We build cranes for waste-to-energy plants, and three small plant operators have asked for the same thing: an overhead bridge crane with a grab that feeds the furnace hopper and mixes the refuse. I expect 20 a year, at a works cost below €300,000 each, runway included. Rating is 10 t with the grab, leaving at least 5 t for refuse, and a bite should hold 5 m³. It runs day and night in dust and damp, class A8. If it stops, the furnace stops, so a wheel or the grab's drive must be changeable on site in one shift.

The bunker hall is fixed. Runway rails are 22.5 m apart, centre to centre, over three 6 m bays. Corbels stand at the column lines, 7 m above the charging deck, with 5 m from corbel top to roof steel. Their M20 anchors are 320 mm apart across the rail and 150 mm in from each end of every bay. They take 170 kN a wheel. The grab must reach 15 m below the deck, clear the deck by 2 m when shut, come within 3.3 m of either rail and cover 10 m along the bunker. I want 40 m/min lifting, 40 across and 55 along, and the grab shut in 15 s. Nothing may drop if the power fails. Operators get paid by weight burnt, so weigh each bite to 100 kg.

Supply is 380 V, three-phase, 50 Hz. The crane is driven from the control room, and the plant has an electrical room for switchgear and controls. Fitters need walkways with guardrails to EN ISO 14122-3, so 1.1 m high. We're a steel fabrication shop with a small machine shop: nothing over about 400 mm goes in the lathe, and our plate and bar come in lengths up to 6 m.

# The design

**What the hall has to carry**

The ropes carry 10 t, or 98 kN. I estimate the crane at 35 t and its runway at 9 t. For the wheel load I take a heavy bridge of 24 t and a trolley of 10.5 t. The worst case is the loaded trolley at its end stop, 8.37 m from midspan: 24/4 + 20.5 × (11.25 + 8.37)/22.5/2 = 14.9 t, or 147 kN a wheel.

Midway along a 6 m bay, that wheel bends the runway beam by 147 × 6/4 = 220 kN m. With 406 × 19 mm flanges on a 762 mm web, this gives 33 MPa.

**Fitting a tall hoist under the roof**

| Chosen | Alternative | Why it loses |
|---|---|---|
| Girders bolted between the end carriages; top of crane 4.38 m over the corbels | Same girders on top of the carriages | They rise 0.77 m, to 5.14 m: over the 5 m limit |
| Two girders, with the rope sockets rising between them | One girder with the trolley hung below | The sockets' rope tails now rise 0.7 m past the girders' underside; without that, the tines clear the deck by 1.7 m at most, not 2 m |
| Two rope drums 1.8 m apart | One drum | All ropes leave one line, so they don't steady the grab along the girders |
| One motor between both drums | A motor for each | A second motor and inverter to buy and keep in step |
| Tines pushed by hydraulic rams | Grab closed by ropes | Closing ropes also lift, so they can't press harder than the grab weighs, about 43 kN |

The girders are 1,530 mm deep boxes that taper to 783 mm at the ends, to meet the carriages. The loaded trolley puts 101 kN on each, on wheels 3.8 m apart: 101 × 20.6²/(4 × 22.5) = 476 kN m. Over a section modulus of 17.1 × 10⁶ mm³ that is 28 MPa for each pass. I keep it low because class A8 means fatigue at the welds.

Six-metre stock sets the splices: five top-flange lengths of 4.54 m, and bottom lengths of 5.2 m. The wheelbase is 5 m. Each further metre costs a metre of travel, and 6.5 m would leave only 9.1 m between the stop switches.

**Four ropes, two drums**

Four 18 mm ropes of 226 kN hold the grab directly. At the top of the lift they lean 10°, so each pulls 24.9 kN: a factor of 9.1, where M8 asks for 9. The 450 mm drums are 25 rope diameters. Two rockers on the grab share the load between the ropes. With 3.5 dead turns at a friction of 0.1, only 2.7 kN of a 24.5 kN fall reaches the rope clamps.

- **Hoist:** 98.1 kN × 0.225 m = 22.1 kN m, shared by two 45:1 reducers of 25 kN m each. At 45 m/min it needs 74 kW; the motor gives 90 kW. Each reducer input has a spring-applied 1,250 N m brake. The whole load puts 490 N m there, so either brake holds it 2.5 times over.
- **Bridge:** taking 1% rolling resistance, 45 t needs 4.4 kN. Two 5.5 kW drives give 9.7 kN, which leaves 0.12 m/s² for starting.
- **Trolley:** 20.5 t needs 2.0 kN. Two 2.2 kW drives give 5.1 kN, which leaves 0.15 m/s².

**Weighing on the trolley**

The hoist stands on an upper frame, carried by four 10 t load cells on the wheeled lower frame. Drums, ropes and the grab's cable all hang from the upper frame, so rope paid out stays in the reading. The mast that tows the supply cables stands on the lower frame, so its pull bypasses the cells.

**A grab that pushes**

There are seven tines, each with its own ram. Six shells would be 1.64 m wide instead of 1.36 m, and their 6 mm plate would overhang the 200 mm spine by 0.72 m instead of 0.58 m.

A 100 mm bore at 180 bar pushes 141 kN. The lever is shortest with the grab shut, at 0.35 m, which still leaves 141 × 0.35/2.54 = 19 kN at the tip. One valve feeds all rams through rings of hose, so each tine can settle on the refuse by itself. Check valves hold the grab shut without power.

The body is also the oil tank, with motor and pump inside. Its 16 mm wall backs the ribs that carry rams and tines.

The grab's cable winds on a drum chained 1:1 to a rope drum. A 420 mm barrel plus the 30 mm cable gives the same 450 mm winding diameter, so the cable keeps pace without a motor of its own.

**Pieces a small lathe can't turn**

At 20 cranes a year, cut and welded plate needs no dies. The bridge wheels, 552 mm over their flanges, and the grooved drums outgrow the lathe.

| Pieces | Material | Process |
|---|---|---|
| Runway, girders, carriages, trolley frames | S355; web stiffeners, stools and light parts S235 | Cut or sawn, some bent, welded; bearing seats machined after welding |
| Bridge wheels | 42CrMo4 | Sand-cast, milled, hardened, ground; 50 mm web with 8° draft |
| Trolley wheels, axles | 42CrMo4 | Turned, hardened or tempered, ground |
| Bearing housings, covers | C45 | Turned |
| Rope drums | S355 | Sawn pipe with bought grooved sleeves welded on |
| Grab body, tine spines | S355 | Cut, rolled, welded |
| Tine shells, spikes | 450 HB wear steel | Cut, preheated for welding; shells rolled |
| Grab pins and bushes | 42CrMo4, phosphor bronze | Turned; pins induction-hardened and ground |
| Walkway decks, brake guards | S235 | Cut, folded |

From the wheel load alone, a bridge axle sees 73.5 kN × 122 mm = 9.0 kN m at the wheel. On the 104 mm left beside the keyway, that is 81 MPa.

Motors, reducers, brakes, bearings, rams, pump, valves, ropes, load cells and rails are bought. The drum tails use the trolley wheels' bearings and housings.

**Cables, assembly and service**

One festoon feeds the bridge and a second the trolley, on saddles of 254 mm diameter. PLC and inverters stay in the electrical room.

The runway goes up first, then the bridge, trolley and grab. In each girder, diaphragms and webs go onto the top flange, and the bottom flange closes the box.

To change a bridge wheel, fitters jack the carriage, take off the geared motor if the wheel has one, unbolt the rail sweep and press off the housings with two bolts each. The axle then drops through slots, and the wheel rolls out. The grab's power unit comes out downwards on the tank lid, with the grab hanging from its ropes. Before anyone goes under it, a stand on the charging deck must carry the grab, with its tines blocked; the stand's height and strength have to be worked out before release.

**Against the brief**

- **Rating:** hoist met at 10 t. Refuse allowance 5.65 t, with the grab estimated at 4.35 t; weigh the first one.
- **Bite:** estimated 6.4 m³; to be tested.
- **Wheel load:** met by estimate, 147 kN against 170.
- **Hall:** met, with rails 22.5 m apart, three 6 m bays, and anchor holes 320 mm apart and 150 mm from each bay's ends; height met at 4.38 m of 5 m.
- **Reach:** met. Open tips reach 16.6 m below the deck, and at the lowest point of their swing they clear it by 2.38 m. The stop switches trip 0.3 m before the buffers meet. There the grab's centre is 3.27 m from the worse rail, a thin margin, and travel along the bunker is 10.6 m.
- **Speeds:** met, at 45 m/min lifting, 49.5 across and 65 along.
- **Shutting:** 26.4 l of oil at 135 l/min takes 11.7 s in light refuse. At full pressure 22 kW drives only 73 l/min, so packed refuse is to be tested. Over the whole stroke that would take 22 s, a miss. To keep to 15 s, 106 l/min at 180 bar takes 32 kW plus losses: the pump's power control, motor, plug, slip rings and cables must be sized for that before release, and the power unit must still fit the tank and its hatch.
- **Power failure:** hoist brakes met; check-valve leakage to be tested.
- **Weighing to 100 kg:** to be tested.
- **Class A8, dust and damp:** rope and drum ratios met; weld fatigue and sealing to be tested.
- **Supply:** met. The motors are for 380 V, and the hoist's 1,450 rpm is a four-pole speed at 50 Hz; a transformer gives lamps and bell their 220 V.
- **Control room:** to be tested. Cables and sensors are in place, but the PLC, inverters and control desk lie outside this design.
- **One-shift changes:** to be tested.
- **Guardrails:** missed. The height is met: walkway rails, end hoops and end-carriage rails are 1,104 mm high, and the gates 1,102 mm. The end carriages and the trolley's ends have three rails, as two would leave gaps of 514 and 561 mm. A folded plate on each brake's stool covers the wheel's face and top, which would otherwise turn in the open. But the hoops have no knee rail or toe board, and the end carriages no toe board or inboard rail. The trolley's sides that face the walkways have no rail, and its ends no toe board. Before release, all of these need knee rails and toe boards that leave no gap over 500 mm, with gates at the ways through, all clear of trolley and festoon. The bridge's motors come out through two of the hoops, so what fills those must unbolt, and cables cross the left end carriage's edge and run through other hoops. The end carriages' tops are only 254 mm wide, so where fitters walk there, a wider deck must go between the rails.
- **Cost:** not costed, so the €300,000 isn't shown: suppliers' prices, material and shop hours must be added up before release. The single hoist motor, the chained cable drum, the shared bearings and the bought sleeves serve it.

Two clearances need a site survey. At the trolley's ends, the open tines come within about 0.15 m of the rail's plumb line. On the left, the arm that tows the bridge's festoon passes the columns 0.82 m outboard of the rail. The brackets of that festoon's track reach 1.2 m outboard. At the column lines they would meet the columns, so they stand 0.5 m from those lines, which clears columns up to 0.7 m wide.

The changes required before release aren't in the model yet: it still has the 22 kW grab power unit, the incomplete guardrails and the narrow end-carriage tops, and it lacks the stand for the grab.

design.py (build123d, millimetres) builds the pieces and their assembly, and ends with product, the parts list, where each made piece names the folder of its shop programs. Part 1 of 6:

FILE: design.py
"""10 t double-girder overhead waste crane with a weighing trolley and an electro-hydraulic orange-peel grab."""

import math
from collections import defaultdict
from functools import cache
from types import SimpleNamespace as Sizes

from build123d import *


def polar(radius, angle, centre=(0, 0)):
    return centre[0] + radius * math.cos(math.radians(angle)), centre[1] + radius * math.sin(math.radians(angle))


def row(count, pitch):
    """Even steps about zero."""
    return [(k - (count - 1) / 2) * pitch for k in range(count)]


def grid(xs, ys):
    return [(x, y) for x in xs for y in ys]


def circle_of(count, d, first=0):
    return [polar(d / 2, first + k * 360 / count) for k in range(count)]


def flat(w, h):
    return {"type": "rect", "w": w, "h": h}


def tube(d, wall):
    return {"type": "tube", "d": d, "wall": wall}


def hollow(w, h, wall):
    return {"type": "box", "w": w, "h": h, "wall": wall, "r": 2 * wall}


def channel(w, h, wall):
    return {"type": "channel", "w": w, "h": h, "wall": wall}


def angle_iron(leg, wall):
    return {"type": "angle", "w": leg, "h": leg, "wall": wall}


# ---------------------------------------------------------------- stock and standard parts
T2, T3, T5, T6, T8, T10, T13, T16, T19, T25, T32, T38 = 1.9, 3.04, 4.76, 6.35, 7.94, 9.53, 12.7, 15.88, 19.05, 25.4, 31.75, 38.1
SIDES = (-1, 1)
LEAD_IN = 1
CLEARANCE = {8: 9, 10: 11, 12: 14, 16: 18, 20: 22, 24: 26}  # ISO 273
PITCH = {8: 1.25, 10: 1.5, 12: 1.75, 16: 2, 20: 2.5, 22: 1.5, 24: 3, 27: 2}  # ISO 261; M22 and M27 are fine
HEX_HEAD = {8: (13, 5.3), 10: (16, 6.4), 12: (18, 7.5), 16: (24, 10), 20: (30, 12.5), 24: (36, 15)}  # ISO 4017
NUT_H, WASHER = 18, Sizes(bore=21, d=37, t=3)  # M20, ISO 4032 and ISO 7089
KEY = {40: (12, 8, 5), 48: (14, 9, 5.5), 60: (18, 11, 7), 70: (20, 12, 7.5), 75: (20, 12, 7.5), 85: (22, 14, 9), 115: (32, 18, 11), 120: (32, 18, 11)}  # DIN 6885 by shaft: width, height, depth
KEY_HEADROOM = 0.4

SPAN = 22500
TROLLEY_X = 150
GRAB_Z = -6110
GRAB_TURN = 175
TINE_POSE = 12  # degrees from fully open
LIFT_UP, LIFT_DOWN = 3000, 17000  # from the deck, down into the bunker

# ---------------------------------------------------------------- runway
BAY, BAYS = 6000, 3  # three bays of the bunker's runway
P43 = Sizes(height=140, head=70, head_h=42, foot=114, web=14.5)  # GB/T 2585, 43 kg/m
P24 = Sizes(height=107, head=51, head_h=32, foot=92, web=11)  # GB/T 11264, 24 kg/m
FOOT_EDGE, FOOT_SLOPE = 11, 0.25
CLIP = Sizes(heel=55, nose=20, height=34)
RUNWAY_CLIP, RUNWAY_CLIP_YS = Sizes(length=100, width=60, base=18), row(28, 630)  # in opposed pairs
RUNWAY_FLANGE, RUNWAY_WEB = flat(406.4, 19.05), flat(9.525, 762)
RUNWAY_RIB_W, RUNWAY_RIB_YS = 180, row(6 * BAYS, BAY / 6)
ANCHOR_HOLES = grid(row(2, 320), row(2, BAY - 300))  # M20: the corbels' anchor bolts below, the columns' tie-backs above
SNIPE = 25  # corners cut off to clear a seam
RUNWAY_STOP = Sizes(at=8700, width=300, height=1000, t=T25)
RUNWAY_STOP.foot = BAY * BAYS / 2 - RUNWAY_STOP.at - RUNWAY_STOP.t
RUNWAY_END_H = RUNWAY_STOP.height + RUNWAY_WEB["h"] + 2 * RUNWAY_FLANGE["h"]
RUNWAY_RAILS, TROLLEY_RAILS = 3, 3
RUNWAY_RAIL_L = 2 * RUNWAY_STOP.at / RUNWAY_RAILS

# ---------------------------------------------------------------- wheel sets; along the axle, sizes count from the wheel's middle
BRIDGE_SET = Sizes(tread=500, flange=552.45, width=140, groove=90, bore=115, land=110, collar=135, key=110,
                   bearing=(100, 180, 46), bearing_at=99, seal=(110, 140, 12), face=130, cheek=T16, seat=220,
                   rim=300, rim_t=20, cover_t=14, circle=262, bolt=16, bolt_l=50,
                   stub=60, stub_end=340, stub_key=125, stub_seal=(60, 80, 8))  # bearing 22220
TROLLEY_SET = Sizes(tread=315, flange=345, width=100, groove=66, bore=85, land=80, collar=100, key=80,
                    bearing=(70, 125, 31), bearing_at=85, seal=(80, 100, 10), face=110, cheek=T13, seat=155,
                    rim=220, rim_t=15, cover_t=12, circle=190, bolt=12, bolt_l=40,
                    stub=40, stub_end=280, stub_key=100, stub_seal=(40, 55, 8))  # bearing 22214
FLANK = Sizes(taper=8, root=6, tip=3)  # of a wheel's flanges: degrees, and two radii
WHEEL_WEB = Sizes(t=50, hub=190, rim=410, draft=8, fillet=12)  # of the cast bridge wheel
WHEEL_HOLE = 20  # to hold and to sling a wheel by
COLLAR_L, SEAL_WALL, WHEEL_PRESS, BEARING_PRESS, SPIGOT_PLAY, END_PLAY = 8, 5, 0.09, 0.02, 0.1, 0.5
STUB_PLAY, DRIVE_COVER = 0.04, 20
BRIDGE_DRIVE = Sizes(start=196, box=286, width=340, rise=480, motor=270, end=1330, arm_t=T16, bolt=16, arm_bolt_l=90,
                     pad=(80, 25), sleeve=30, web=20, end_bolt_l=40)
TROLLEY_DRIVE = Sizes(start=168, box=180, width=220, rise=220, motor=200, end=860, arm_t=T13, bolt=12, arm_bolt_l=70,
                      pad=(60, 20), sleeve=26, web=15, end_bolt_l=30)
ARM_BOLT_IN, ARM_ROOT, ARM_EDGE = 70, 200, 45

# ---------------------------------------------------------------- girders and end carriages
GAUGE = 3000
GIRDER_TOP, GIRDER_BOTTOM = 900, -630
TOP_FLANGE, BOTTOM_FLANGE = flat(558.8, 15.875), flat(558.8, T13)
TOP_FLANGE_L, TOP_FLANGES, BOTTOM_FLANGE_L, BOTTOM_FLANGES = 4540, 5, 5200, 3
WEB_L, WEBS, WEB_FACE = 3450, 5, 255  # no splice lies at midspan, on a diaphragm or by a flange's splice; the camber of 22 mm is left out
SPLICE_BEVEL = 30
SPLICE_LIP = T13 / 2 * math.tan(math.radians(SPLICE_BEVEL))
WEB_TOP, WEB_BOTTOM = GIRDER_TOP - TOP_FLANGE["h"], GIRDER_BOTTOM + T13
KNEE_X, HAUNCH_ANGLE, HAUNCH_TOP, HAUNCH_BEND = 8850, 21, 130, 40
HAUNCH_X = KNEE_X + (HAUNCH_TOP - WEB_BOTTOM) / math.tan(math.radians(HAUNCH_ANGLE))
GIRDER_END = SPAN / 2 - BRIDGE_SET.face - T19
POST_PITCH = 2370
DIAPHRAGM_XS, DIAPHRAGM_H, MANHOLE = row(15, POST_PITCH / 2), 1450, (800, 260)
END_DIAPHRAGM_XS, END_DIAPHRAGM_H = (9480, 10450, 10730, 10890), 720  # under the rail's end and its stop
STIFFENER, STIFFENER_L, STIFFENER_DROP = angle_iron(63.5, 6.35), 5600, 330
CLIP_XS = row(37, POST_PITCH / 4)  # in opposed pairs
TROLLEY_STOP = Sizes(at=10720, width=160, height=450, foot=170, t=T19)
TROLLEY_RAIL_L = 2 * TROLLEY_STOP.at / TROLLEY_RAILS
JOINT_W, JOINT_YS, JOINT_Z, JOINT_ZS = 760, row(2, 650), 490, row(4, 180)
NUT_BAR, NUT_BAR_L = flat(76.2, 25.4), 710
CARRIAGE_L, WHEELBASE, CARRIAGE_WEB_L, CARRIAGE_SOLE_L = 5700, 5000, 3900, 4300
CARRIAGE_FLANGE = flat(254, T13)
CARRIAGE_LOW, CARRIAGE_HIGH = 100, WEB_TOP - T13
CARRIAGE_RIB_YS = [0, *[girder + y for girder in row(2, GAUGE) for y in row(2, 2 * JOINT_YS[1] - NUT_BAR["w"] - T10)]]  # one backs each nut bar
HAND_HOLE, HAND_HOLE_YS = 130, [girder + y for girder in row(2, GAUGE) for y in row(2, 340)]
NOSE = Sizes(width=420, low=445, high=880, t=T32, thread=29)
SWEEP = Sizes(low=15, high=505, rim=55, holes=grid(row(2, 350), [475]))
BRIDGE_BUFFER = Sizes(d=250, length=200, base=320, base_t=12, holes=260, bolt=16, bolt_l=30, z=690)
TROLLEY_BUFFER = Sizes(d=125, length=125, base=160, base_t=12, holes=126, bolt=12, bolt_l=25, z=1250)
BRIDGE_TRAVEL = RUNWAY_STOP.at - CARRIAGE_L / 2 - NOSE.t - BRIDGE_BUFFER.base_t - BRIDGE_BUFFER.length

# ---------------------------------------------------------------- walkways
WALK_Z, WALK_EDGE, WALK_L, DECKS, RUNS, TOE_BOARD, DECK_BEND = 300, 1280, 21120, 6, 4, 150, 6
STRINGER, BRACKET, STRUT = channel(152.4, 50.8, 6.35), channel(101.6, 44.45, 6.35), angle_iron(63.5, 6.35)
BRACKET_L = WALK_EDGE - WEB_FACE - STRINGER["h"]
STRUT_REACH, STRUT_ANGLE = 620, 45
STRUT_L = STRUT_REACH / math.cos(math.radians(STRUT_ANGLE))
STRUT_XS = row(8, POST_PITCH)
POST_XS = [-10450, *STRUT_XS, 10450]
POST, POST_LOW, POST_L = hollow(38.1, 38.1, 3), 130, 1280
HANDRAIL, KNEE_RAIL, KNEE_RAIL_DROP = tube(38.1, 3), tube(28.575, 2.5), 430  # no gap over 500, EN ISO 14122-3
END_POST_L, END_POST_YS, END_RAIL_L, END_POST_X = 1115, row(4, 1800), 5500, -95
HOOP = Sizes(width=410, height=1085, bend=100, x=POST_XS[-1], ys=(510, 1010))  # shuts a walkway's end
LANDING, GATE = (round(GIRDER_END - WALK_L / 2, 2), 530), Sizes(y=755, width=455, low=200, high=1130, post=38, switch=50)  # the way in from the right end carriage
STEP_L, STEP_X, STEP_Z, TROLLEY_STEP = 400, 10920, 550, (-1350, 1200)
TRAYS, TRAY_Y, LAMP_HOLES = 5, 380, grid(row(2, 70), [0])
LAMP_XS, LAMP_BRACKET = row(2, 8020), Sizes(width=170, height=300, reach=150, hole=90, t=T10, bend=13, z=-20)
SIGN = Sizes(width=950, height=600, x=-530, z=700, holes=grid(row(2, 760), row(2, 400)))
STRAP, STRAP_L, STRAP_Z, BELL_X = flat(50.8, T13), 820, 570, 210

# ---------------------------------------------------------------- festoons and electrics
TRACK = Sizes(height=100, width=55, web=4.1, flange=5.7, root=7)  # IPE 100
SADDLE_DROP = 290
CABLE_ARM, CABLE_ARM_L = tube(254, 4.76), 760
CAPPED_ARM_L = CABLE_ARM_L + 2 * T3
HOIST_CABLE, HOIST_CORE, MULTICORE, CONTROL_CABLE, MOTOR_LEAD, POWER_LEAD, SENSOR_LEAD, RAM_HOSE = 46, 21, 24, 22, 20, 12, 8, 24
CORE_LANES, MULTICORE_LANES, CONTROL_LANE = (-16, -39, -62, -85), (18, 44), 69
# Diameter, and place across the saddle, whose radius is five diameters at least (DIN VDE 0298-3).
FESTOON = [*grid([HOIST_CORE], CORE_LANES), *grid([MULTICORE], MULTICORE_LANES), (CONTROL_CABLE, CONTROL_LANE)]
CLEAT = Sizes(half=100, length=24, height=60, liner=2)
GALLOWS, MAST = hollow(76.2, 76.2, 4.76), hollow(101.6, 101.6, 4.76)
BRIDGE_TRACK = Sizes(y=2350, z=2250, length=22000, carriers=7, sag=1150)
RUNWAY_TRACK = Sizes(x=-11900, z=2800, length=BAY * BAYS, carriers=3, sag=1400)
GALLOWS_L, GALLOWS_ARM_L = BRIDGE_TRACK.z + TRACK.height / 2 + 100 - POST_LOW, 500
DAVIT = Sizes(foot=1150, head=580, bend=320, z=-540, ys=(-8500, -2500, 2500, 8500))  # the track's wall brackets, on ribs of the runway and clear of the columns
DAVIT_H = RUNWAY_TRACK.z + (TRACK.height + MAST["h"]) / 2 - DAVIT.z
ANCHOR_Y = DAVIT.ys[0] + (MAST["w"] + CABLE_ARM["d"]) / 2
BRIDGE_MAST_Y, BRIDGE_MAST_L = -1000, 1780  # leaves the carriers room at the end of travel
TROLLEY_MAST_X, TROLLEY_MAST_LOW, TROLLEY_MAST_L = 880, 1160, 940
PLINTH, PLINTH_WINDOW, PLINTH_HOLES = (500, 270), (200, 180), grid(row(2, 440), [0])
PLINTH_EARTH, EARTH_LUG = (225, 100), Sizes(t=2, d=13, end=40)
PAD, PAD_HOLES = (290, 80), grid(row(2, 230), [0])
BOX_FOOT, TERMINAL_BOX, JUNCTION_BOX, SWITCH_BOX = 8, (400, 250, 500), (190, 120, 100), (150, 60, 85)
SKID, SKID_GAP, SKID_SHOE = (660, 160), 10, flat(63.5, T6)
SKID_SHOE_L, SKID_LOW = SKID[0] - 4 * SNIPE, T13 + SWITCH_BOX[2] + SKID_GAP
STOP_AHEAD = 300  # a stop switch trips so far before the buffers meet; braking from creep speed takes 80
BRIDGE_SLOWING, TROLLEY_SLOWING = 2500, 1700  # from the slow-down switch to the stop switch

# ---------------------------------------------------------------- trolley frames
TROLLEY_BASE, TROLLEY_END, FRAME_LOW = 3800, 2200, 1075
TROLLEY_TRAVEL = TROLLEY_STOP.at - TROLLEY_END - T13 - TROLLEY_BUFFER.base_t - TROLLEY_BUFFER.length
TROLLEY_AXLE_Z = GIRDER_TOP + P24.height + TROLLEY_SET.tread / 2
SIDE_BEAM, SIDE_BEAM_L, CROSS_BEAM = hollow(304.8, 406.4, 9.53), 3180, hollow(203.2, 304.8, 7.94)
CROSS_BEAM_L, CROSS_BEAM_X = GAUGE - SIDE_BEAM["w"], 1380
FRAME_TOP = FRAME_LOW + SIDE_BEAM["h"]
CHEEK_FROM = SIDE_BEAM_L / 2 + T13
GUARD_POST, GUARD_POST_L, GUARD_POST_LOW, GUARD_POST_Y, GUARD_RAIL_L = hollow(50.8, 50.8, 3), 1480, 1300, 1620, 3300
GUARD_RAIL = tube(50.8, 3)
DROP_STOP = Sizes(width=120, low=GIRDER_TOP + P24.height + 10)
LIFTING_LUG = Sizes(r=35, height=45, foot=110, hole=30, x=1700, y=1600)
CELL_SPOTS = grid(row(2, 2 * CROSS_BEAM_X), row(2, GAUGE))
CELL_H, CELL_FOOT, CELL_PAD, CELL_SHOE = 75, 12, (330, 200), (170, 330)
CELL_FOOT_HOLES, CELL_HEAD_HOLES = grid(row(2, 230), [0]), grid([0], row(2, 280))
UPPER_BEAM, UPPER_BEAM_L, UPPER_TIE = hollow(203.2, 304.8, 7.94), 3100, hollow(152.4, 304.8, 6.35)
UPPER_TIE_L = GAUGE - UPPER_BEAM["w"]
UPPER_LOW = FRAME_TOP + T16 + CELL_H + T13
UPPER_TOP = UPPER_LOW + UPPER_BEAM["h"]
BED_TOP = UPPER_TOP + T19
BED = Sizes(half=1570, inner=1150, edge=1646, wing=2160, wing_from=-530, ear=1850, ear_to=-1080)
BED_GUSSET, BED_GUSSET_XS = (520, 220), (-450, 200, 850, 1500)
EAR_GUSSET, EAR_GUSSET_XS = (230, 150), (-1520, -1130)
CHECK_PLATE, CHECK_GAP = (340, 180), 3
TROLLEY_TRAY_X = 1425
SOCKET_HOLE = 40  # over each bolt of a load cell
DECK_TOP, DECK_JOIST, ROPE_SLOTS, ROPE_SLOT_L = UPPER_TOP + T5, flat(T13, 101.6), ((-850, -630), (820, 1200)), 1240
END_DECK = Sizes(length=2800, width=500, height=76, x=1940)

# ---------------------------------------------------------------- hoist
MOTOR_X, AXIS_H, SHIM = -133, 620, 3
AXIS_Z = BED_TOP + SHIM + AXIS_H
STAGES = ((50, 320), (66, 464))  # pitch radii of pinion and wheel, 45:1 in all
LAYSHAFT_X, DRUM_X = sum(STAGES[0]), sum(STAGES[0]) + sum(STAGES[1])
REDUCER = Sizes(half=170, boss=215, foot=40, input=70, input_end=340, output=120)
REDUCER_HOLES = grid((-130, 565, 1260), row(2, 500))
DOWEL, REDUCER_DOWELS = (16, 60), [(-230, 250), (1360, -250)]
MOTOR = Sizes(height=280, shaft=75, shoulder=500, end=640, foot=40, hole=24, holes=grid(row(2, 457), row(2, 419)))  # IEC 280M
BLOWER = Sizes(d=250, y=370, z=450, end=280)
COUPLING_GUARD = Sizes(r=135, height=AXIS_Z - DECK_TOP, foot=45, bend=3, start=500, step=1140, end=1275, notch=90, holes=grid(row(2, 324), (560, 1080)))
BRAKE = Sizes(y=1970, wheel=500, width=200, hub=70, height=400, foot=24, thruster=-640, holes=grid(row(2, 360), row(2, 200)))  # YWZ-500
STOOL_BEND, END_PLATE_T = 26, 8
BRAKE_STOOL = Sizes(length=710, width=340, height=AXIS_H - BRAKE.height, holes=BRAKE.holes)
BRAKE_GUARD = Sizes(width=600, neck=380, low=-150, high=700, reach=240, t=T3, bend=6, holes=grid(row(2, 500), [-120]))  # heights from the stool's top
TAIL_STOOL = Sizes(length=460, width=290, height=BRAKE_STOOL.height, holes=grid(row(2, 380), row(2, 130)))
STOOL_GUSSET, STOOL_GUSSET_X = (150, 170), 70
MOTOR_STOOL = Sizes(length=560, width=620, height=AXIS_Z - MOTOR.height - SHIM - UPPER_TOP, webs=row(2, 220), holes=[(y, x) for x, y in MOTOR.holes])
STAND_FOOT, STAND_BASE, STAND_HEAD, STAND_RIB = (440, 180), 330, 120, (80, 230)
ROPE, DRUM_D, SLEEVE_FROM, SLEEVE_L = 18, 450, 180, 510  # ISO 4308, M8: a factor of 9 on four falls, and a drum of 25 rope diameters
GROOVE = Sizes(pitch=22, r=9.6, depth=9.5, turns=19, start=20)  # deep, as the ropes go slack when the grab lands
SLEEVE_R = (DRUM_D - ROPE) / 2 + GROOVE.depth
CLAMP = Sizes(length=74, width=50, gap=4, top=22, angles=(210, 270, 330))
ANCHOR_FROM = GROOVE.turns * 360 - 180  # the rope's last one and a half turns lie under the clamps
DRUM_PIPE, DRUM_L, DRUM_HEAD, DRUM_FLANGE_D = tube(406.4, 15.875), 2414, 1100, 560
DRUM_TAIL = DRUM_L - DRUM_HEAD
HEAD_FACE, TAIL_FACE, DRUM_VENTS = DRUM_HEAD + T25, DRUM_TAIL + T32, circle_of(4, 330, 45)
HUB_D, HUB_RIM, HUB_RIM_L, WELD_GAP = 170, 195, 15, 0.4
DRUM_COUPLING = Sizes(spigot=340, depth=100, rim=510, rim_t=20, flats=460, nose=45, press=0.08, block=(140, 38), bolt=20,
                      holes=[polar(230, side + a) for side in (0, 180) for a in row(3, 45)])
CIRCLIP = Sizes(groove=67, width=2.65, t=2.5, d=80, margin=4.5)  # DIN 471, 70
TAIL_SET_Y = GAUGE / 2 + T13 / 2 - TROLLEY_SET.face
SENSOR_SHAFT, SENSOR_HOLES = 10, grid(row(2, 76), [0])
BLADE, BLADE_SLOT = Sizes(d=15, t=6, length=9), Sizes(length=24, width=6.1, depth=10)
SENSOR_POST, SENSOR_POST_L, SENSOR_POST_Y = flat(114.3, T25), 680, 1804
CHAIN_PITCH, CHAIN_ROLLER, SPROCKET_TEETH, SPROCKET_TIP, SPROCKET_Y = 25.4, 15.88, 24, 206, 1400  # ISO 606 16B-1
SPROCKET_D = CHAIN_PITCH / math.sin(math.pi / SPROCKET_TEETH)
REEL_REACH, REEL_ANGLE = 25 * CHAIN_PITCH, 79
REEL_X, REEL_Z = polar(REEL_REACH, REEL_ANGLE, (MOTOR_X + DRUM_X, AXIS_Z))
GRAB_CABLE, REEL_L, REEL_Y = 30, 650, 235
REEL_D = DRUM_D - GRAB_CABLE
REEL_SHAFT, REEL_SHAFT_L, REEL_SHAFT_Y, REEL_BEARING_YS = tube(88.9, 9.53), 2200, 460, (-450, GAUGE / 2)
REEL_JOURNAL = Sizes(length=260, spigot=40, play=0.03, bore=54)
REEL_TUBE_L = REEL_SHAFT_L - 2 * REEL_JOURNAL.length
CHAIN_CASE, SHELF_EDGE, SHELF_THREAD = Sizes(r=130, width=60, slot=120, bolt_xs=(150, 230)), 65, 20
PILLOW = Sizes(height=101.6, foot=33, screw=38, slot=(45, 27), holes=grid(row(2, 262), [0]))  # UCP218-56
SLIP_RING_Y, SLIP_RING_SCREW = -240, -150
SLIP_RING_STAY = (135, SLIP_RING_Y)
REEL_POST, REEL_POST_X, REEL_PAD = hollow(101.6, 101.6, 6.35), 1260, 124
REEL_POST_L = round(REEL_Z - PILLOW.height - T25 - BED_TOP, 2)
UPPER_TIE_XS = (-REEL_POST_X, *(MOTOR_X + x for x in row(2, MOTOR_STOOL.width - T16)), REEL_POST_X)
BEACON_ARM, BEACON_HOLES = (260, 210), grid([20], row(2, 170))
GRAB_X = TROLLEY_X + MOTOR_X + DRUM_D / 2
LIFT_PER_DEGREE = math.pi * DRUM_D / 360
DRUM_RANGE = [int(lift / LIFT_PER_DEGREE) for lift in (-LIFT_UP, LIFT_DOWN)]

# ---------------------------------------------------------------- grab; heights count from 13 mm above the underside of its body
TINES = 7
TINE_ANGLES = [GRAB_TURN + k * 360 / TINES for k in range(TINES)]
TANK_D, TANK_TOP, HEAD_D, BASE_D, HATCH_D, LID_D = 660, 1330, 840, 800, 460, 590
TANK_T, BASE_T, HEAD_T = T16, T32, T25  # the wall backs the ribs; base and head are thick enough for blind threads
BASE_LOW, HEAD_TOP = T19 - BASE_T, TANK_TOP + HEAD_T
LID_HOLES, PUMP_HOLES = circle_of(10, 530), circle_of(4, 380, 45)
LID_SEAT, BASE_DRAINS = Sizes(d=LID_D + 4, depth=2), circle_of(TINES, 740, GRAB_TURN + 180 / TINES)
LID_Z = BASE_LOW + LID_SEAT.depth
LID_RING = Sizes(d=484, cord=7, width=9.5, depth=5.6)  # ISO 3601, squeezed 20%
PORT_RING = Sizes(d=51, cord=3.55, width=4.8, depth=2.7)  # ISO 3601, squeezed 24%
OIL_PLUG, BREATHER_AT, OIL_SWITCH_AT, GRAB_EARTH = 22, (250, 115), (250, -115), (85, 85)  # ISO 9974 ports M22 x 1.5
PIVOT, RAM_HEAD = (520, 100), (480, 1230)
LUG_R, HEAD_LUG_W, EYE_W, EYE_GAP = 85, 340, 60, 2
RIB = Sizes(waist=380, low=330, high=1060, top=405, fillet=120)
PIN_D, PIN_PLAY, PIN_TAIL, PIN_SLOT = 60, 0.15, 22, 8
COLLAR = Sizes(rim=145, rim_t=18, spigot=85, bore=60.1)
KEEPER, KEEPER_HOLES = (105, 40), grid(row(2, 72), [44])  # after DIN 15058
BOSS_D, BOSS_L, BUSH = 100, 171, Sizes(d=70, length=60, rim=90, rim_t=4, press=0.095)
# A tine is drawn fully open, about its pivot.
SPINE_W, NOSE_R, HORN, HORN_R = 200, 100, (370, 305), 85
CHEEK_T, BACK_T, BELLY_T = T8, T6, T16
BELLY_W, BELLY_END = SPINE_W - 2 * CHEEK_T, 50  # between the cheeks, and behind the shell to this angle
SHELL = Sizes(centre=(1240, -460), r=765, start=80, run=900, swing=63, gap=12)
BACK = Sizes(centre=(1280, -370), r=977, end=-11, lead=600, run=700, root_gap=1.7)
TO_HORN = Vector(HORN) - Vector(BACK.centre)
BACK.start = math.degrees(math.atan2(TO_HORN.Y, TO_HORN.X) - math.acos((BACK.r - HORN_R) / TO_HORN.length))  # its lead points past the horn
LONG_COLLAR = (SPINE_W - EYE_W) / 2 - EYE_GAP
BELLY_RUN, TIP_T, SPIKE_L, SPIKE_POINT = 920, T25, 265, 18
BELLY_R = SHELL.r + T6
BELLY_ANGLE = math.degrees(math.atan2(SHELL.centre[1], SHELL.centre[0]) + math.acos(-(BELLY_R + NOSE_R) / math.hypot(*SHELL.centre)))
SPINE_END = polar(BACK.run, BACK.end - 90, polar(BACK.r, BACK.end, BACK.centre))
SPINE_FOOT = SHELL.centre[0] + BELLY_R
TIP_PLATE_W = round(SPINE_END[0] - SPINE_FOOT) + 8
RAM = Sizes(bore=100, rod=63, stroke=480, tube=121, eye=130, start=110, end=790, ports=(25, 75), nipples=(215, -92))
HOSE_SAGS, HOSE_UNDER, HOSE_BOW = (700, 740), 100, 120
GUARD = Sizes(length=710, head=60, foot=150, t=T3, bend=6, window=(630, 120), window_size=(150, 50), at=(-40, 115), tilt=6, holes=grid((260, 600), [0]),
              wing=((0, 25), (195, 45), (275, 135), (710, 235)))
YOKE_Z, YOKE_W, YOKE_H, YOKE_BROW, YOKE_EYES = 1505, 750, 400, 90, grid(row(2, 460), [335])
YOKE_FACE = SPINE_W / 2 - T10 + T16
YOKE_TIE, YOKE_TIE_L, YOKE_TIE_Z = tube(44.45, 6.35), 88, 200
YOKE_SWING, YOKE_STOP_X, CHAIN_Y = 20, 145, 270
LINK = Sizes(wire=22, inside=52, pitch=132, count=5)
SOCKET_L, SOCKET_W, SOCKET_PIN, SPRING_PIN = 330, 68, 50, (8, 70)
CHAIN_L = LINK.count * LINK.pitch - SOCKET_PIN / 2 - 1
SADDLE_AT, SADDLE_R, SADDLE_FOOT, SADDLE_DRUM, SADDLE_W = (570, 1650), 200, (130, 330), tube(304.8, 6.35), 100
VALVE_X, VALVE, VALVE_FOOT, VALVE_PLUG, VALVE_HOLES = -230, (150, 170, 240), 12, 30, grid([0], row(2, 215))
VALVE_PLUG_YS = row(3, 50)  # the solenoids' plug between the two pressure switches
HOOD, HOOD_HOLES = Sizes(length=240, width=280, height=230, bend=4, shift=-35), grid([35], row(2, 100))


def ram_line(shut):
    """Length and direction of a ram, with its tine so many degrees from fully open."""
    pin = polar(math.hypot(*HORN), math.degrees(math.atan2(HORN[1], HORN[0])) - shut, PIVOT)
    return math.dist(pin, RAM_HEAD), math.degrees(math.atan2(pin[1] - RAM_HEAD[1], pin[0] - RAM_HEAD[0]))


def shell_half_width(point):
    """Shut, each shell fills its seventh of the circle, less a gap: the rams bottom 8 mm of stroke before shells or spikes would meet."""
    reach = PIVOT[0] + point[0] * math.cos(math.radians(SHELL.swing)) + point[1] * math.sin(math.radians(SHELL.swing))
    return reach * math.tan(math.pi / TINES) - SHELL.gap


RAM_L, RAM_ANGLE = ram_line(TINE_POSE)
RAM_IN = ram_line(0)[0]
OPEN, SHUT = (round(RAM_IN + out - RAM_L, 3) for out in (0, RAM.stroke))
TINE_SWING = next(tenths / 10 for tenths in range(900) if ram_line(tenths / 10)[0] >= RAM_IN + RAM.stroke)
SPIKE_TIP = Vector(SPINE_FOOT + SPIKE_POINT, SPINE_END[1] - TIP_T - SPIKE_L).rotate(Axis.Z, -TINE_POSE)
RAIL_LEVEL = -(GRAB_Z + PIVOT[1] + SPIKE_TIP.Y)  # the tines hang level with the deck round the bunker
ROPE_LEAN = math.degrees(math.atan2(DRUM_X - YOKE_EYES[1][0], AXIS_Z - GRAB_Z - YOKE_Z - YOKE_EYES[1][1]))

# ---------------------------------------------------------------- materials and finishes
S235, S355, C45, CRMO, WEAR = "mild steel S235", "structural steel S355", "steel C45", "alloy steel 42CrMo4", "wear steel 450 HB"
YELLOW, RED, SLATE, DARK = "#f79a12 paint", "#ee4413 paint", "#454c48 paint", "#2e2f33 paint"
BLUE, GREEN, MAROON, PALE, WHITE = "#2f74ad paint", "#3f8b76 paint", "#6a2433 paint", "#d3cfc4 paint", "#f4f4f4 paint"
PIECES = {}


def listed(entry):
    """Enters the piece that a make_ function builds in the parts list."""
    def enter(make):
        folder = make.__name__.removeprefix("make_")
        name = folder.replace("_", " ").capitalize().replace("Bolt m", "Bolt M")
        PIECES[name] = entry if "bought" in entry else {"folder": folder, **entry}
        return cache(make)
    return enter


def made(material, finish):
    return listed({"material": material, "finish": finish})


def bought(name, finish=None, kg=None, material="steel", **more):
    return listed({"bought": name, **({"finish": finish, "material": material} if finish else {}), **({"grams": round(kg * 1000)} if kg else {}), **more})


def tapped(d, mouths, way, depth):
    """The tapped holes of a bought unit."""
    return [{"male": False, "d": d, "pitch": PITCH[d], "from": list(at), "to": list(Vector(at) + Vector(way) * depth)} for at in mouths]


# ================================================================ features that many pieces share
CUT = Mode.SUBTRACT
X, Y, Z = Vector(1, 0, 0), Vector(0, 1, 0), Vector(0, 0, 1)


def field(x0, x1, y0, y1, mode=Mode.ADD):
    with Locations(((x0 + x1) / 2, (y0 + y1) / 2)):
        Rectangle(abs(x1 - x0), abs(y1 - y0), mode=mode)


def outline(*corners, mode=Mode.ADD):
    turn = sum(a[0] * b[1] - a[1] * b[0] for a, b in zip(corners, corners[1:] + corners[:1]))
    Polygon(*(corners if turn > 0 else corners[::-1]), align=None, mode=mode)


def discs(d, spots=((0, 0),), mode=Mode.ADD):
    with Locations(*spots):
        Circle(d / 2, mode=mode)


def belt_round(a, ra, b, rb, mode=Mode.ADD):
    """Two circles and what lies between their tangents."""
    way = math.degrees(math.atan2(b[1] - a[1], b[0] - a[0]))
    spread = math.degrees(math.acos((ra - rb) / math.dist(a, b)))
    outline(polar(ra, way - spread, a), polar(rb, way - spread, b), polar(rb, way + spread, b), polar(ra, way + spread, a), mode=mode)
    discs(2 * ra, [a], mode)
    discs(2 * rb, [b], mode)


def tangent(point, r, side):
    """Where a line from the point touches a circle about the origin."""
    return polar(r, math.degrees(math.atan2(point[1], point[0]) + side * math.acos(r / math.hypot(*point))))


def lug(r, *corners):
    """A round end about the origin, on corners that run anticlockwise."""
    outline(tangent(corners[0], r, -1), *corners, tangent(corners[-1], r, 1))
    Circle(r)


def block(length, width, z0, z1, spots=((0, 0),), mode=Mode.ADD):
    with Locations(*[(x, y, (z0 + z1) / 2) for x, y in spots]):
        Box(length, width, abs(z1 - z0), mode=mode)


def barrel(d, z0, z1, spots=((0, 0),), mode=Mode.ADD):
    with Locations(*[(x, y, (z0 + z1) / 2) for x, y in spots]):
        Cylinder(d / 2, abs(z1 - z0), mode=mode)


def pegs(d, starts, way, length, mode=Mode.ADD):
    with Locations(*[Plane(start, z_dir=way).location for start in starts]):
        Cylinder(d / 2, length, align=(Align.CENTER, Align.CENTER, Align.MIN), mode=mode)


def keyway_top(d):
    _, height, depth = KEY[d]
    return d / 2 - depth + height + KEY_HEADROOM


def hub_keyway(d, z0, z1, side=1):
    block(keyway_top(d), KEY[d][0], z0, z1, [(side * keyway_top(d) / 2, 0)], CUT)


def shaft_key(d, z, length, mode=Mode.ADD, side=1):
    """A round-ended key on a shaft along z, or its seat."""
    width, height, depth = KEY[d]
    with BuildSketch(Plane((side * (d / 2 - depth), 0, z), x_dir=Z, z_dir=X * side)) as plan:
        SlotOverall(length, width)
    extrude(plan.sketch, amount=height, mode=mode)


def plate(length, width, t, hole=0, spots=()):
    with BuildPart() as part:
        with BuildSketch():
            Rectangle(length, width)
            if spots:
                discs(hole, spots, CUT)
        extrude(amount=t / 2, both=True)
    return part.part


def round_plate(d, t, bore=0, hole=0, spots=()):
    with BuildPart() as part:
        with BuildSketch():
            Circle(d / 2)
            if bore:
                Circle(bore / 2, mode=CUT)
            if spots:
                discs(hole, spots, CUT)
        extrude(amount=t / 2, both=True)
    return part.part


def gusset(foot, height, t):
    with BuildPart() as part:
        with BuildSketch():
            outline((0, 0), (foot, 0), (foot, SNIPE), (SNIPE, height), (0, height))
        extrude(amount=t / 2, both=True)
    return part.part


def bar(section, length, holes=()):
    """A sawn length of stock along z, about its middle; holes (d, x, z) go through it along y."""
    kind, w, h, wall = (section.get(word) for word in ("type", "w", "h", "wall"))
    with BuildPart() as part:
        with BuildSketch():
            if kind == "rect":
                Rectangle(w, h)
            elif kind == "tube":
                Circle(section["d"] / 2)
                Circle(section["d"] / 2 - wall, mode=CUT)
            elif kind == "box":
                RectangleRounded(w, h, section["r"])
                RectangleRounded(w - 2 * wall, h - 2 * wall, section["r"] - wall, mode=CUT)
            elif kind == "channel":
                field(-w / 2, w / 2, 0, h)
                field(wall - w / 2, w / 2 - wall, wall, h, CUT)
            else:
                outline((0, 0), (w, 0), (w, wall), (wall, wall), (wall, h), (0, h))
        extrude(amount=length / 2, both=True)
        for d, x, z in holes:
            pegs(d, [(x, -h / 2, z)], Y, h, CUT)
    return part.part


def turn(outside, inside=(), chamfer_by=LEAD_IN):
    """Revolves steps (d, z0, z1), outside and inside, and chamfers each edge that stands out."""
    corners = [(d / 2, z) for d, *ends in outside for z in ends]
    corners += [(d / 2, z) for d, *ends in inside or [(0, outside[0][1], outside[-1][2])] for z in ends][::-1]
    proud = [b for a, b, c in zip(corners[-1:] + corners, corners, corners[1:] + corners[:1])
             if b[0] and (b[0] - a[0]) * (c[1] - b[1]) > (b[1] - a[1]) * (c[0] - b[0])]
    with BuildSketch(Plane.XZ) as half:
        outline(*corners)
        if chamfer_by:
            chamfer([v for v in half.vertices() if any(math.dist((v.X, v.Y), p) < 1e-6 for p in proud)], chamfer_by)
    revolve(half.sketch, Axis.Z)


def ring_groove(ring, z, way, spots=((0, 0),)):
    """An O-ring's groove in the face at z; way leads into the metal."""
    with BuildSketch(Plane.XY.offset(z)) as plan:
        discs(ring.d + ring.width, spots)
        discs(ring.d - ring.width, spots, CUT)
    extrude(plan.sketch, amount=way * ring.depth, mode=CUT)


def curved_band(centre, r, t, start, end, lead=0, run=0):
    """The edge of a rolled strip: a straight lead, an arc of inner radius r clockwise from start to end, a straight run."""
    with BuildSketch() as band:
        with BuildLine():
            ends = []
            for radius in (r, r + t):
                a, b = polar(radius, start, centre), polar(radius, end, centre)
                ThreePointArc(a, polar(radius, (start + end) / 2, centre), b)
                ends.append((polar(lead, start + 90, a), polar(run, end - 90, b)))
                if lead:
                    Line(a, ends[-1][0])
                if run:
                    Line(b, ends[-1][1])
            for inner, outer in zip(*ends):
                Line(inner, outer)
        make_face()
    return band.sketch


def folded_u(length, width, height, t, bend, hole=0, spots=()):
    """A plate with two legs folded down; its top is at z = 0."""
    with BuildPart() as part:
        with BuildSketch(Plane.YZ):
            with Locations((0, -height)):
                RectangleRounded(width, 2 * height, bend + t)
                RectangleRounded(width - 2 * t, 2 * (height - t), bend, mode=CUT)
            field(-width, width, -height, -2 * height, CUT)
        extrude(amount=length / 2, both=True)
        if spots:
            barrel(hole, -t, 0, spots, CUT)
    return part.part


# ================================================================ standard parts
def hex_bolt(d, length):
    """Grade 8.8, set with thread-locking compound."""
    flats, head = HEX_HEAD[d]
    with BuildPart() as part:
        with BuildSketch():
            RegularPolygon(flats / 2, 6, major_radius=False)
        extrude(amount=head)
        barrel(d, -length, 0)
    return part.part


@bought("ISO4017 M8x12")
def make_bolt_m8x12():
    return hex_bolt(8, 12)


@bought("ISO4017 M8x20")
def make_bolt_m8x20():
    return hex_bolt(8, 20)


@bought("ISO4017 M10x25")
def make_bolt_m10x25():
    return hex_bolt(10, 25)


@bought("ISO4017 M12x25")
def make_bolt_m12x25():
    return hex_bolt(12, 25)


@bought("ISO4017 M12x30")
def make_bolt_m12x30():
    return hex_bolt(12, 30)


@bought("ISO4017 M12x40")
def make_bolt_m12x40():
    return hex_bolt(12, 40)


@bought("ISO4017 M12x70")
def make_bolt_m12x70():
    return hex_bolt(12, 70)


@bought("ISO4017 M16x30")
def make_bolt_m16x30():
    return hex_bolt(16, 30)


@bought("ISO4017 M16x40")
def make_bolt_m16x40():
    return hex_bolt(16, 40)


@bought("ISO4017 M16x50")
def make_bolt_m16x50():
    return hex_bolt(16, 50)


@bought("ISO4017 M16x90")
def make_bolt_m16x90():
    return hex_bolt(16, 90)


@bought("ISO4017 M20x45")
def make_bolt_m20x45():
    return hex_bolt(20, 45)


@bought("ISO4017 M20x60")
def make_bolt_m20x60():
    return hex_bolt(20, 60)


@bought("ISO4017 M20x70")
def make_bolt_m20x70():
    return hex_bolt(20, 70)


@bought("ISO4017 M20x90")
def make_bolt_m20x90():
    return hex_bolt(20, 90)


@bought("ISO4017 M24x55")
def make_bolt_m24x55():
    return hex_bolt(24, 55)


@bought("ISO4026 M12x12")
def make_set_screw():
    with BuildPart() as part:
        barrel(12, -12, 0)
        with BuildSketch():
            RegularPolygon(3, 6, major_radius=False)
        extrude(amount=-4.8, mode=CUT)
    return part.part


@bought("ISO4032 M20")
def make_nut():
    with BuildPart() as part:
        with BuildSketch():
            RegularPolygon(HEX_HEAD[20][0] / 2, 6, major_radius=False)
            Circle(10, mode=CUT)
        extrude(amount=NUT_H)
    return part.part


@bought("ISO7089 M20")
def make_washer():
    with BuildPart() as part:
        turn([(WASHER.d, 0, WASHER.t)], [(WASHER.bore, 0, WASHER.t)], 0)
    return part.part


@bought("laminated machine shim 60 x 50 x 3, peels in 0.05", "steel", 0.06)
def make_shim():
    """One under each bolt of motor, reducer, brake and stand is peeled to bring the shafts in line."""
    return plate(60, 50, SHIM, CLEARANCE[20], [(0, 0)])


@bought("dowel pin ISO 8735, 16 m6 x 60", "steel", 0.09)
def make_dowel():
    """Its hole is reamed through the reducer's foot and the bed together, once the hoist is lined up."""
    with BuildPart() as part:
        turn([(DOWEL[0] + BEARING_PRESS, -DOWEL[1], 0)])
    return part.part


def stud(d, length):
    return [{"male": True, "d": d, "pitch": PITCH[d], "from": [0, 0, 0], "to": [0, 0, -length]}]


@bought("grease nipple DIN 71412 C M8, 90 degrees", "zinc steel", 0.012, threads=stud(8, 8))
def make_grease_nipple():
    with BuildPart() as part:
        block(9, 9, 0, 18)
        barrel(8, -8, 0)
        pegs(6.5, [(0, 0, 13)], -X, 14)
    return part.part


def o_ring(ring):
    """Lies on the floor of its groove, whose mouth is at z = 0."""
    with BuildPart() as part:
        with Locations((0, 0, ring.cord / 2 - ring.depth)):
            Torus(ring.d / 2, ring.cord / 2)
    return part.part


@bought("earth cable lug M8, DIN 46234, tinned", "zinc steel", 0.02, "copper")
def make_earth_lug():
    """Its stud's seat is masked from paint."""
    e = EARTH_LUG
    with BuildPart() as part:
        block(e.end, 18, 0, e.t, [(e.end / 2 - 9, 0)])
        pegs(e.d, [(e.end, 0, (e.d + e.t) / 2)], -X, e.end / 2)
        barrel(8.4, 0, e.t, mode=CUT)
    return part.part


# ================================================================ runway
def rail(size, length):
    neck = FOOT_EDGE + (size.foot - size.web) / 2 * FOOT_SLOPE
    chin = size.height - size.head_h
    side = [(size.foot / 2, 0), (size.foot / 2, FOOT_EDGE), (size.web / 2, neck), (size.web / 2, chin), (size.head / 2, chin + 8), (size.head / 2, size.height)]
    with BuildPart() as part:
        with BuildSketch() as section:
            outline(*side, *[(-x, y) for x, y in side[::-1]])
            fillet(section.vertices().group_by(Axis.Y)[-1], 12)
        extrude(amount=length / 2, both=True)
    return part.part


@bought("crane rail P43, GB/T 2585, 5.8 m", "blackened steel", 259)
def make_runway_rail():
    return rail(P43, RUNWAY_RAIL_L)


@bought("crane rail P24, GB/T 11264, 7.15 m", "blackened steel", 175)
def make_trolley_rail():
    return rail(P24, TROLLEY_RAIL_L)


@made(S355, DARK)
def make_rail_clip():
    """Hooks over the foot of the trolley's rail."""
    with BuildPart() as part:
        with BuildSketch():
            outline((0, 0), (CLIP.heel, 0), (CLIP.heel, CLIP.height / 2), (CLIP.heel / 2, CLIP.height), (-CLIP.nose, CLIP.height),
                    (-CLIP.nose, FOOT_EDGE + CLIP.nose * FOOT_SLOPE), (0, FOOT_EDGE))
        extrude(amount=T19 / 2, both=True)
    return part.part


@bought("adjustable rail clip for P43: weld-on base, slotted cap and M16 nut, 8 mm each way", DARK, 1.4, S355)
def make_runway_clip():
    c = RUNWAY_CLIP
    with BuildPart() as part:
        with BuildSketch():
            outline((0, FOOT_EDGE), (c.width, FOOT_EDGE), (c.width, CLIP.height), (-CLIP.nose, CLIP.height), (-CLIP.nose, FOOT_EDGE + CLIP.nose * FOOT_SLOPE))
        extrude(amount=c.width / 2, both=True)
        block(c.width, c.base, -c.length / 2, c.length / 2, [(c.width / 2, c.base / 2)])
        with BuildSketch(Plane((c.width / 2, CLIP.height, 0), z_dir=Y)):
            RegularPolygon(HEX_HEAD[16][0] / 2, 6, major_radius=False)
        extrude(amount=15)
    return part.part


@made(S355, SLATE)
def make_runway_flange():
    return bar(RUNWAY_FLANGE, BAY, [(CLEARANCE[20], *at) for at in ANCHOR_HOLES])


@made(S355, SLATE)
def make_runway_web():
    return bar(RUNWAY_WEB, BAY)


@made(S355, SLATE)
def make_runway_rib():
    with BuildPart() as part:
        with BuildSketch() as face:
            Rectangle(RUNWAY_RIB_W, RUNWAY_WEB["h"], align=(Align.MIN, Align.CENTER))
            chamfer(face.vertices().group_by(Axis.X)[0], SNIPE)
        extrude(amount=T10 / 2, both=True)
    return part.part


@made(S355, SLATE)
def make_runway_stop():
    return plate(RUNWAY_STOP.width, RUNWAY_STOP.height, RUNWAY_STOP.t)


@made(S355, SLATE)
def make_runway_stop_gusset():
    return plate(RUNWAY_STOP.foot, RUNWAY_STOP.height, T16)


@made(S355, SLATE)
def make_runway_end_plate():
    """Closes the beam, and makes an I-section of the stop: a buffer's 300 kN at full speed stress it to 140 MPa."""
    return plate(RUNWAY_STOP.width, RUNWAY_END_H, T19)


# ================================================================ wheel sets
def housing_holes(s):
    return circle_of(4, s.circle, 45)


def jacking_holes(s):
    """Two bolts in these press a housing, with its bearing, off the axle."""
    return circle_of(2, s.circle)


def nipple_spot(s):
    return 0, (s.bearing[0] + s.bearing[1]) / 4 - 5


def bearing_end(s):
    return s.bearing_at + s.bearing[2]


def stub_key_at(s):
    return s.stub_end - s.stub_key / 2 - 10


def wheel_holes(s):
    return circle_of(4, s.tread * 0.6, 45)


def wheel_recesses(half, beyond=0):
    """Thins a cast wheel to its web, between hub and rim."""
    w, slope = WHEEL_WEB, math.tan(math.radians(WHEEL_WEB.draft))
    hub, rim = ([(d / 2 + way * (half - z) * slope, z) for z in (w.t / 2, half + beyond)] for d, way in ((w.hub, 1), (w.rim, -1)))
    with BuildSketch(Plane.XZ) as recess:
        outline(*hub[::-1], *rim)
        fillet(recess.vertices().group_by(Axis.Y)[0], w.fillet)
        mirror(about=Plane.XZ)
    revolve(recess.sketch, Axis.Z, mode=CUT)


def wheel(s, cast=False):
    half, root = s.width / 2, (s.tread / 2, s.groove / 2)  # the broach's corner radii are left undrawn
    tip = (s.flange / 2, s.groove / 2 + (s.flange - s.tread) / 2 * math.tan(math.radians(FLANK.taper)))
    side = [root, tip, (s.flange / 2, half), (s.bore / 2, half)]
    with BuildPart() as part:
        with BuildSketch(Plane.XZ) as section:
            outline(*side, *[(r, -z) for r, z in side[::-1]])
            for (_, z), radius in ((root, FLANK.root), (tip, FLANK.tip)):
                fillet([v for v in section.vertices() if math.isclose(abs(v.Y), z)], radius)
            chamfer([v for v in section.vertices() if math.isclose(abs(v.Y), half)], 2 * LEAD_IN)
        revolve(axis=Axis.Z)
        if cast:
            wheel_recesses(half)
        hub_keyway(s.bore, -half, half)
        barrel(WHEEL_HOLE, -half, half, wheel_holes(s), CUT)
    return part.part


def axle_steps(s, driven):
    half, journal, end = s.width / 2, s.bearing[0] + BEARING_PRESS, bearing_end(s) + LEAD_IN
    steps = [(journal, -end, -s.bearing_at), (s.land, -s.bearing_at, -half - COLLAR_L), (s.collar, -half - COLLAR_L, -half),
             (s.bore + WHEEL_PRESS, -half, half), (s.land, half, s.bearing_at), (journal, s.bearing_at, end)]
    return steps + [(s.stub - STUB_PLAY, end, s.stub_end)] * driven


def axle(s, drive=None):
    with BuildPart() as part:
        turn(axle_steps(s, bool(drive)))
        shaft_key(s.bore, 0, s.key, CUT)
        if drive:
            shaft_key(s.stub, stub_key_at(s), s.stub_key, CUT)
            barrel(drive.bolt, s.stub_end - 2 * drive.bolt, s.stub_end, mode=CUT)
    return part.part


def parallel_key(d, length):
    with BuildPart() as part:
        shaft_key(d, 0, length)
    return part.part


def housing_steps(s):
    """A flanged cartridge: seal seat, shoulder and bearing seat, all bored from the flange. The bearing floats enough for a welded frame."""
    outer, shoulder = s.bearing[1], s.bearing_at - END_PLAY
    seal_top = s.bearing_at - 3
    seal_floor = seal_top - s.seal[2]
    start, end = seal_floor - SEAL_WALL, s.face + s.rim_t
    return ([(s.seat - SPIGOT_PLAY, start, s.face), (s.rim, s.face, end)],
            [(s.land + 4, start, seal_floor), (s.seal[1], seal_floor, seal_top), (outer - 12, seal_top, shoulder), (outer, shoulder, end)])


def housing(s):
    with BuildPart() as part:
        turn(*housing_steps(s))
        barrel(CLEARANCE[s.bolt], s.face, s.face + s.rim_t, housing_holes(s), CUT)
        barrel(s.bolt, s.face, s.face + s.rim_t, jacking_holes(s), CUT)
    return part.part


def cover_steps(s, bore=0, seal=None):
    """Its spigot holds the bearing's outer ring; z = 0 is the face that lies on the housing."""
    outer, reach = s.bearing[1], bearing_end(s) + END_PLAY - s.face - s.rim_t
    way = [(seal[1], 0, seal[2]), (bore, seal[2], s.cover_t)] if seal else [(bore, 0, s.cover_t)]
    return [(outer - SPIGOT_PLAY, reach, 0), (s.rim, 0, s.cover_t)], [(outer - 12, reach, 0), *way]

def cover(s, bore=0, seal=None, threads=()):
    with BuildPart() as part:
        turn(*cover_steps(s, bore, seal))
        barrel(CLEARANCE[s.bolt], 0, s.cover_t, housing_holes(s), CUT)
        barrel(8, 0, s.cover_t, [nipple_spot(s), *threads], CUT)
    return part.part


def bearing_ring(s, inner):
    """A spherical roller bearing; the rollers are drawn as a band on the inner ring."""
    bore, outer, width = s.bearing
    race = outer / 2 - (outer - bore) / 10
    with BuildPart() as part:
        with BuildSketch(Plane.XZ):
            if inner:
                Circle(race - 0.05)
                field(bore / 2, race, 3 - width / 2, width / 2 - 3, Mode.INTERSECT)
                field(bore / 2, bore / 2 + (outer - bore) / 8, -width / 2, width / 2)
            else:
                field(bore / 2, outer / 2, -width / 2, width / 2)
                Circle(race, mode=CUT)
        revolve(axis=Axis.Z)
    return part.part


def lip_seal(bore, outer, width):
    with BuildPart() as part:
        with BuildSketch(Plane.XZ):
            outline((bore / 2 + 2, 0), (outer / 2, 0), (outer / 2, width), (outer / 2 - 2, width), (outer / 2 - 2, 2), (bore / 2 + 4, 2), (bore / 2 + 2, width - 1), (bore / 2, width - 2))
        revolve(axis=Axis.Z)
    return part.part


def arm_bolt(g):
    """The mouth of the tapped hole by which the gearbox leans on its torque arm."""
    return g.width / 2, g.rise * 0.75, g.start + ARM_BOLT_IN


def drive_threads(g):
    return tapped(g.bolt, [arm_bolt(g)], -X, 2 * g.bolt)


def drive_terminals(g):
    """The middle of the top of the motor's terminal box."""
    return Vector(0, g.rise + g.motor * 0.72, g.start + g.box + g.motor)


def geared_motor(s, g):
    """Parallel-shaft gearbox, finned motor, cowl over brake and fan, and encoder."""
    axis, face = [(0, g.rise)], g.start + g.box
    stator, cowl, encoder = face + g.motor * 0.4, g.end - g.motor * 1.2, g.end - 70
    with BuildPart() as part:
        with BuildSketch(Plane.XY.offset(g.start)):
            with Locations((0, g.rise / 2)):
                RectangleRounded(g.width, g.rise + g.width, g.width * 0.3)
        extrude(amount=g.box)
        block(g.width - 40, 14, face, face + 14, grid([0], (g.rise * 0.3, g.rise * 0.55)))
        barrel(s.stub * 2.6, face, face + DRIVE_COVER)
        barrel(g.motor * 0.75, face, stator, axis)
        barrel(g.motor * 1.1, stator - 25, stator, axis)
        with BuildSketch(Plane.XY.offset(stator)):
            with Locations(*axis):
                Circle(g.motor * 0.43)
                with PolarLocations(g.motor * 0.45, 20):
                    Rectangle(g.motor * 0.1, 6)
        extrude(amount=cowl - stator)
        barrel(g.motor, cowl, encoder, axis)
        chamfer(part.edges().group_by(Axis.Z)[-1], g.motor / 10)
        barrel(90, encoder, g.end, axis)
        top = drive_terminals(g)
        block(g.motor * 0.55, g.motor * 0.4, top.Z - g.motor * 0.3, top.Z + g.motor * 0.3, [(0, top.Y - g.motor * 0.2)])
        barrel(s.stub * 1.5 + 0.1, g.start, face + DRIVE_COVER, mode=CUT)
        barrel(g.width * 0.7 + 2, g.start + 109.9, g.start + 160.1, mode=CUT)
        pegs(g.bolt, [arm_bolt(g)], -X, 2 * g.bolt, CUT)
    return part.part


def hollow_shaft(s, g):
    """The geared motor's output, with its last wheel. A bolt through its web draws it onto the axle."""
    with BuildPart() as part:
        barrel(s.stub * 1.5, g.start, g.start + g.box - 5)
        barrel(g.width * 0.7, g.start + 110, g.start + 160)
        barrel(s.stub, g.start, s.stub_end, mode=CUT)
        hub_keyway(s.stub, g.start, s.stub_end)
        barrel(CLEARANCE[g.bolt], s.stub_end, s.stub_end + g.web, mode=CUT)
        barrel(s.stub, s.stub_end + g.web, g.start + g.box, mode=CUT)
    return part.part


def torque_arm(s, g):
    """About its bolt; x leads away from the frame."""
    root = s.face - g.start - ARM_BOLT_IN
    with BuildPart() as part:
        with BuildSketch():
            lug(ARM_EDGE, (root, ARM_ROOT / 2), (root, -ARM_ROOT / 2))
            Circle((g.sleeve + WELD_GAP) / 2, mode=CUT)
        extrude(amount=g.arm_t / 2, both=True)
    return part.part


def arm_buffer(g):
    """One on each side of the arm lets the gearbox follow its axle; the bolt clamps their steel sleeves end to end."""
    d, t = g.pad
    with BuildPart() as part:
        turn([(g.sleeve, -g.arm_t / 2, 0), (d, 0, t)], [(CLEARANCE[g.bolt], -g.arm_t / 2, t)])
    return part.part


BRIDGE_MOTOR = "shaft-mounted helical gearbox 35:1 with inverter motor 380 V 5.5 kW, spring brake 60 N m and absolute encoder"
TROLLEY_MOTOR = "shaft-mounted helical gearbox 29:1 with inverter motor 380 V 2.2 kW, spring brake 25 N m and absolute encoder"


@made(CRMO, "blackened steel")
def make_bridge_wheel():
    # The lathe can't swing it: cast, milled and ground instead of forged and turned
    return wheel(BRIDGE_SET, cast=True)


@made(CRMO, "blackened steel")
def make_bridge_drive_axle():
    return axle(BRIDGE_SET, BRIDGE_DRIVE)


@made(CRMO, "blackened steel")
def make_bridge_idler_axle():
    return axle(BRIDGE_SET)


@bought("parallel key DIN 6885 A 32 x 18 x 110", "steel")
def make_bridge_wheel_key():
    return parallel_key(BRIDGE_SET.bore, BRIDGE_SET.key)


@bought("parallel key DIN 6885 A 18 x 11 x 125", "steel")
def make_bridge_stub_key():
    return parallel_key(BRIDGE_SET.stub, BRIDGE_SET.stub_key)


@made(C45, DARK)
def make_bridge_housing():
    return housing(BRIDGE_SET)


@made(C45, DARK)
def make_bridge_blind_cover():
    return cover(BRIDGE_SET)


@made(C45, DARK)
def make_bridge_drive_cover():
    return cover(BRIDGE_SET, BRIDGE_SET.stub + 4, BRIDGE_SET.stub_seal)


@bought("spherical roller bearing 22220, 100 x 180 x 46", "steel", 2.2)
def make_bridge_bearing_outer():
    return bearing_ring(BRIDGE_SET, False)


@bought("spherical roller bearing 22220, 100 x 180 x 46", "steel", 2.7)
def make_bridge_bearing_inner():
    return bearing_ring(BRIDGE_SET, True)


@bought("radial shaft seal DIN 3760, 110 x 140 x 12", "black rubber", material="rubber NBR")
def make_bridge_axle_seal():
    return lip_seal(*BRIDGE_SET.seal)


@bought("radial shaft seal DIN 3760, 60 x 80 x 8", "black rubber", material="rubber NBR")
def make_bridge_stub_seal():
    return lip_seal(*BRIDGE_SET.stub_seal)


@bought(BRIDGE_MOTOR, BLUE, 190, threads=drive_threads(BRIDGE_DRIVE))
def make_bridge_geared_motor():
    return geared_motor(BRIDGE_SET, BRIDGE_DRIVE)


@bought(BRIDGE_MOTOR, "steel", 25)
def make_bridge_hollow_shaft():
    return hollow_shaft(BRIDGE_SET, BRIDGE_DRIVE)


@made(S355, YELLOW)
def make_bridge_torque_arm():
    return torque_arm(BRIDGE_SET, BRIDGE_DRIVE)


@bought("torque arm buffer 80 x 25, rubber bonded to a flanged steel sleeve", "black rubber", 0.45)
def make_bridge_arm_buffer():
    return arm_buffer(BRIDGE_DRIVE)


@made(CRMO, "blackened steel")
def make_trolley_wheel():
    return wheel(TROLLEY_SET)


@made(CRMO, "blackened steel")
def make_trolley_drive_axle():
    return axle(TROLLEY_SET, TROLLEY_DRIVE)


@made(CRMO, "blackened steel")
def make_trolley_idler_axle():
    return axle(TROLLEY_SET)


@bought("parallel key DIN 6885 A 22 x 14 x 80", "steel")
def make_trolley_wheel_key():
    return parallel_key(TROLLEY_SET.bore, TROLLEY_SET.key)


@bought("parallel key DIN 6885 A 12 x 8 x 100", "steel")
def make_trolley_stub_key():
    return parallel_key(TROLLEY_SET.stub, TROLLEY_SET.stub_key)


@made(C45, DARK)
def make_trolley_housing():
    return housing(TROLLEY_SET)


@made(C45, DARK)
def make_trolley_blind_cover():
    return cover(TROLLEY_SET)


@made(C45, DARK)
def make_trolley_drive_cover():
    return cover(TROLLEY_SET, TROLLEY_SET.stub + 4, TROLLEY_SET.stub_seal)


@bought("spherical roller bearing 22214, 70 x 125 x 31", "steel", 0.7)
def make_trolley_bearing_outer():
    return bearing_ring(TROLLEY_SET, False)


@bought("spherical roller bearing 22214, 70 x 125 x 31", "steel", 0.85)
def make_trolley_bearing_inner():
    return bearing_ring(TROLLEY_SET, True)


@bought("radial shaft seal DIN 3760, 80 x 100 x 10", "black rubber", material="rubber NBR")
def make_trolley_axle_seal():
    return lip_seal(*TROLLEY_SET.seal)


@bought("radial shaft seal DIN 3760, 40 x 55 x 8", "black rubber", material="rubber NBR")
def make_trolley_stub_seal():
    return lip_seal(*TROLLEY_SET.stub_seal)


@bought(TROLLEY_MOTOR, BLUE, 58, threads=drive_threads(TROLLEY_DRIVE))
def make_trolley_geared_motor():
    return geared_motor(TROLLEY_SET, TROLLEY_DRIVE)


@bought(TROLLEY_MOTOR, "steel", 8)
def make_trolley_hollow_shaft():
    return hollow_shaft(TROLLEY_SET, TROLLEY_DRIVE)


@made(S355, YELLOW)
def make_trolley_torque_arm():
    return torque_arm(TROLLEY_SET, TROLLEY_DRIVE)


@bought("torque arm buffer 60 x 20, rubber bonded to a flanged steel sleeve", "black rubber", 0.22)
def make_trolley_arm_buffer():
    return arm_buffer(TROLLEY_DRIVE)


# ================================================================ end carriages
def wheel_seat(s, at):
    """The bored seat of a housing, its tapped holes, and the slot through which the axle comes up."""
    with Locations(at):
        Circle(s.seat / 2, mode=CUT)
        discs(s.bolt, housing_holes(s), CUT)
        field(-s.land / 2, s.land / 2, 0, -s.rim, CUT)


CARRIAGE_SEAT = (WHEELBASE / 2, BRIDGE_SET.tread / 2)
TROLLEY_SEAT = (TROLLEY_BASE / 2, TROLLEY_AXLE_Z)
JOINT_LINES = [girder + y for girder in row(2, GAUGE) for y in JOINT_YS]


@made(S355, YELLOW)
def make_carriage_cheek():
    with BuildPart() as part:
        with BuildSketch():
            field(CARRIAGE_WEB_L / 2, CARRIAGE_L / 2, CARRIAGE_LOW, CARRIAGE_HIGH)
            wheel_seat(BRIDGE_SET, CARRIAGE_SEAT)
        extrude(amount=BRIDGE_SET.cheek / 2, both=True)
    return part.part
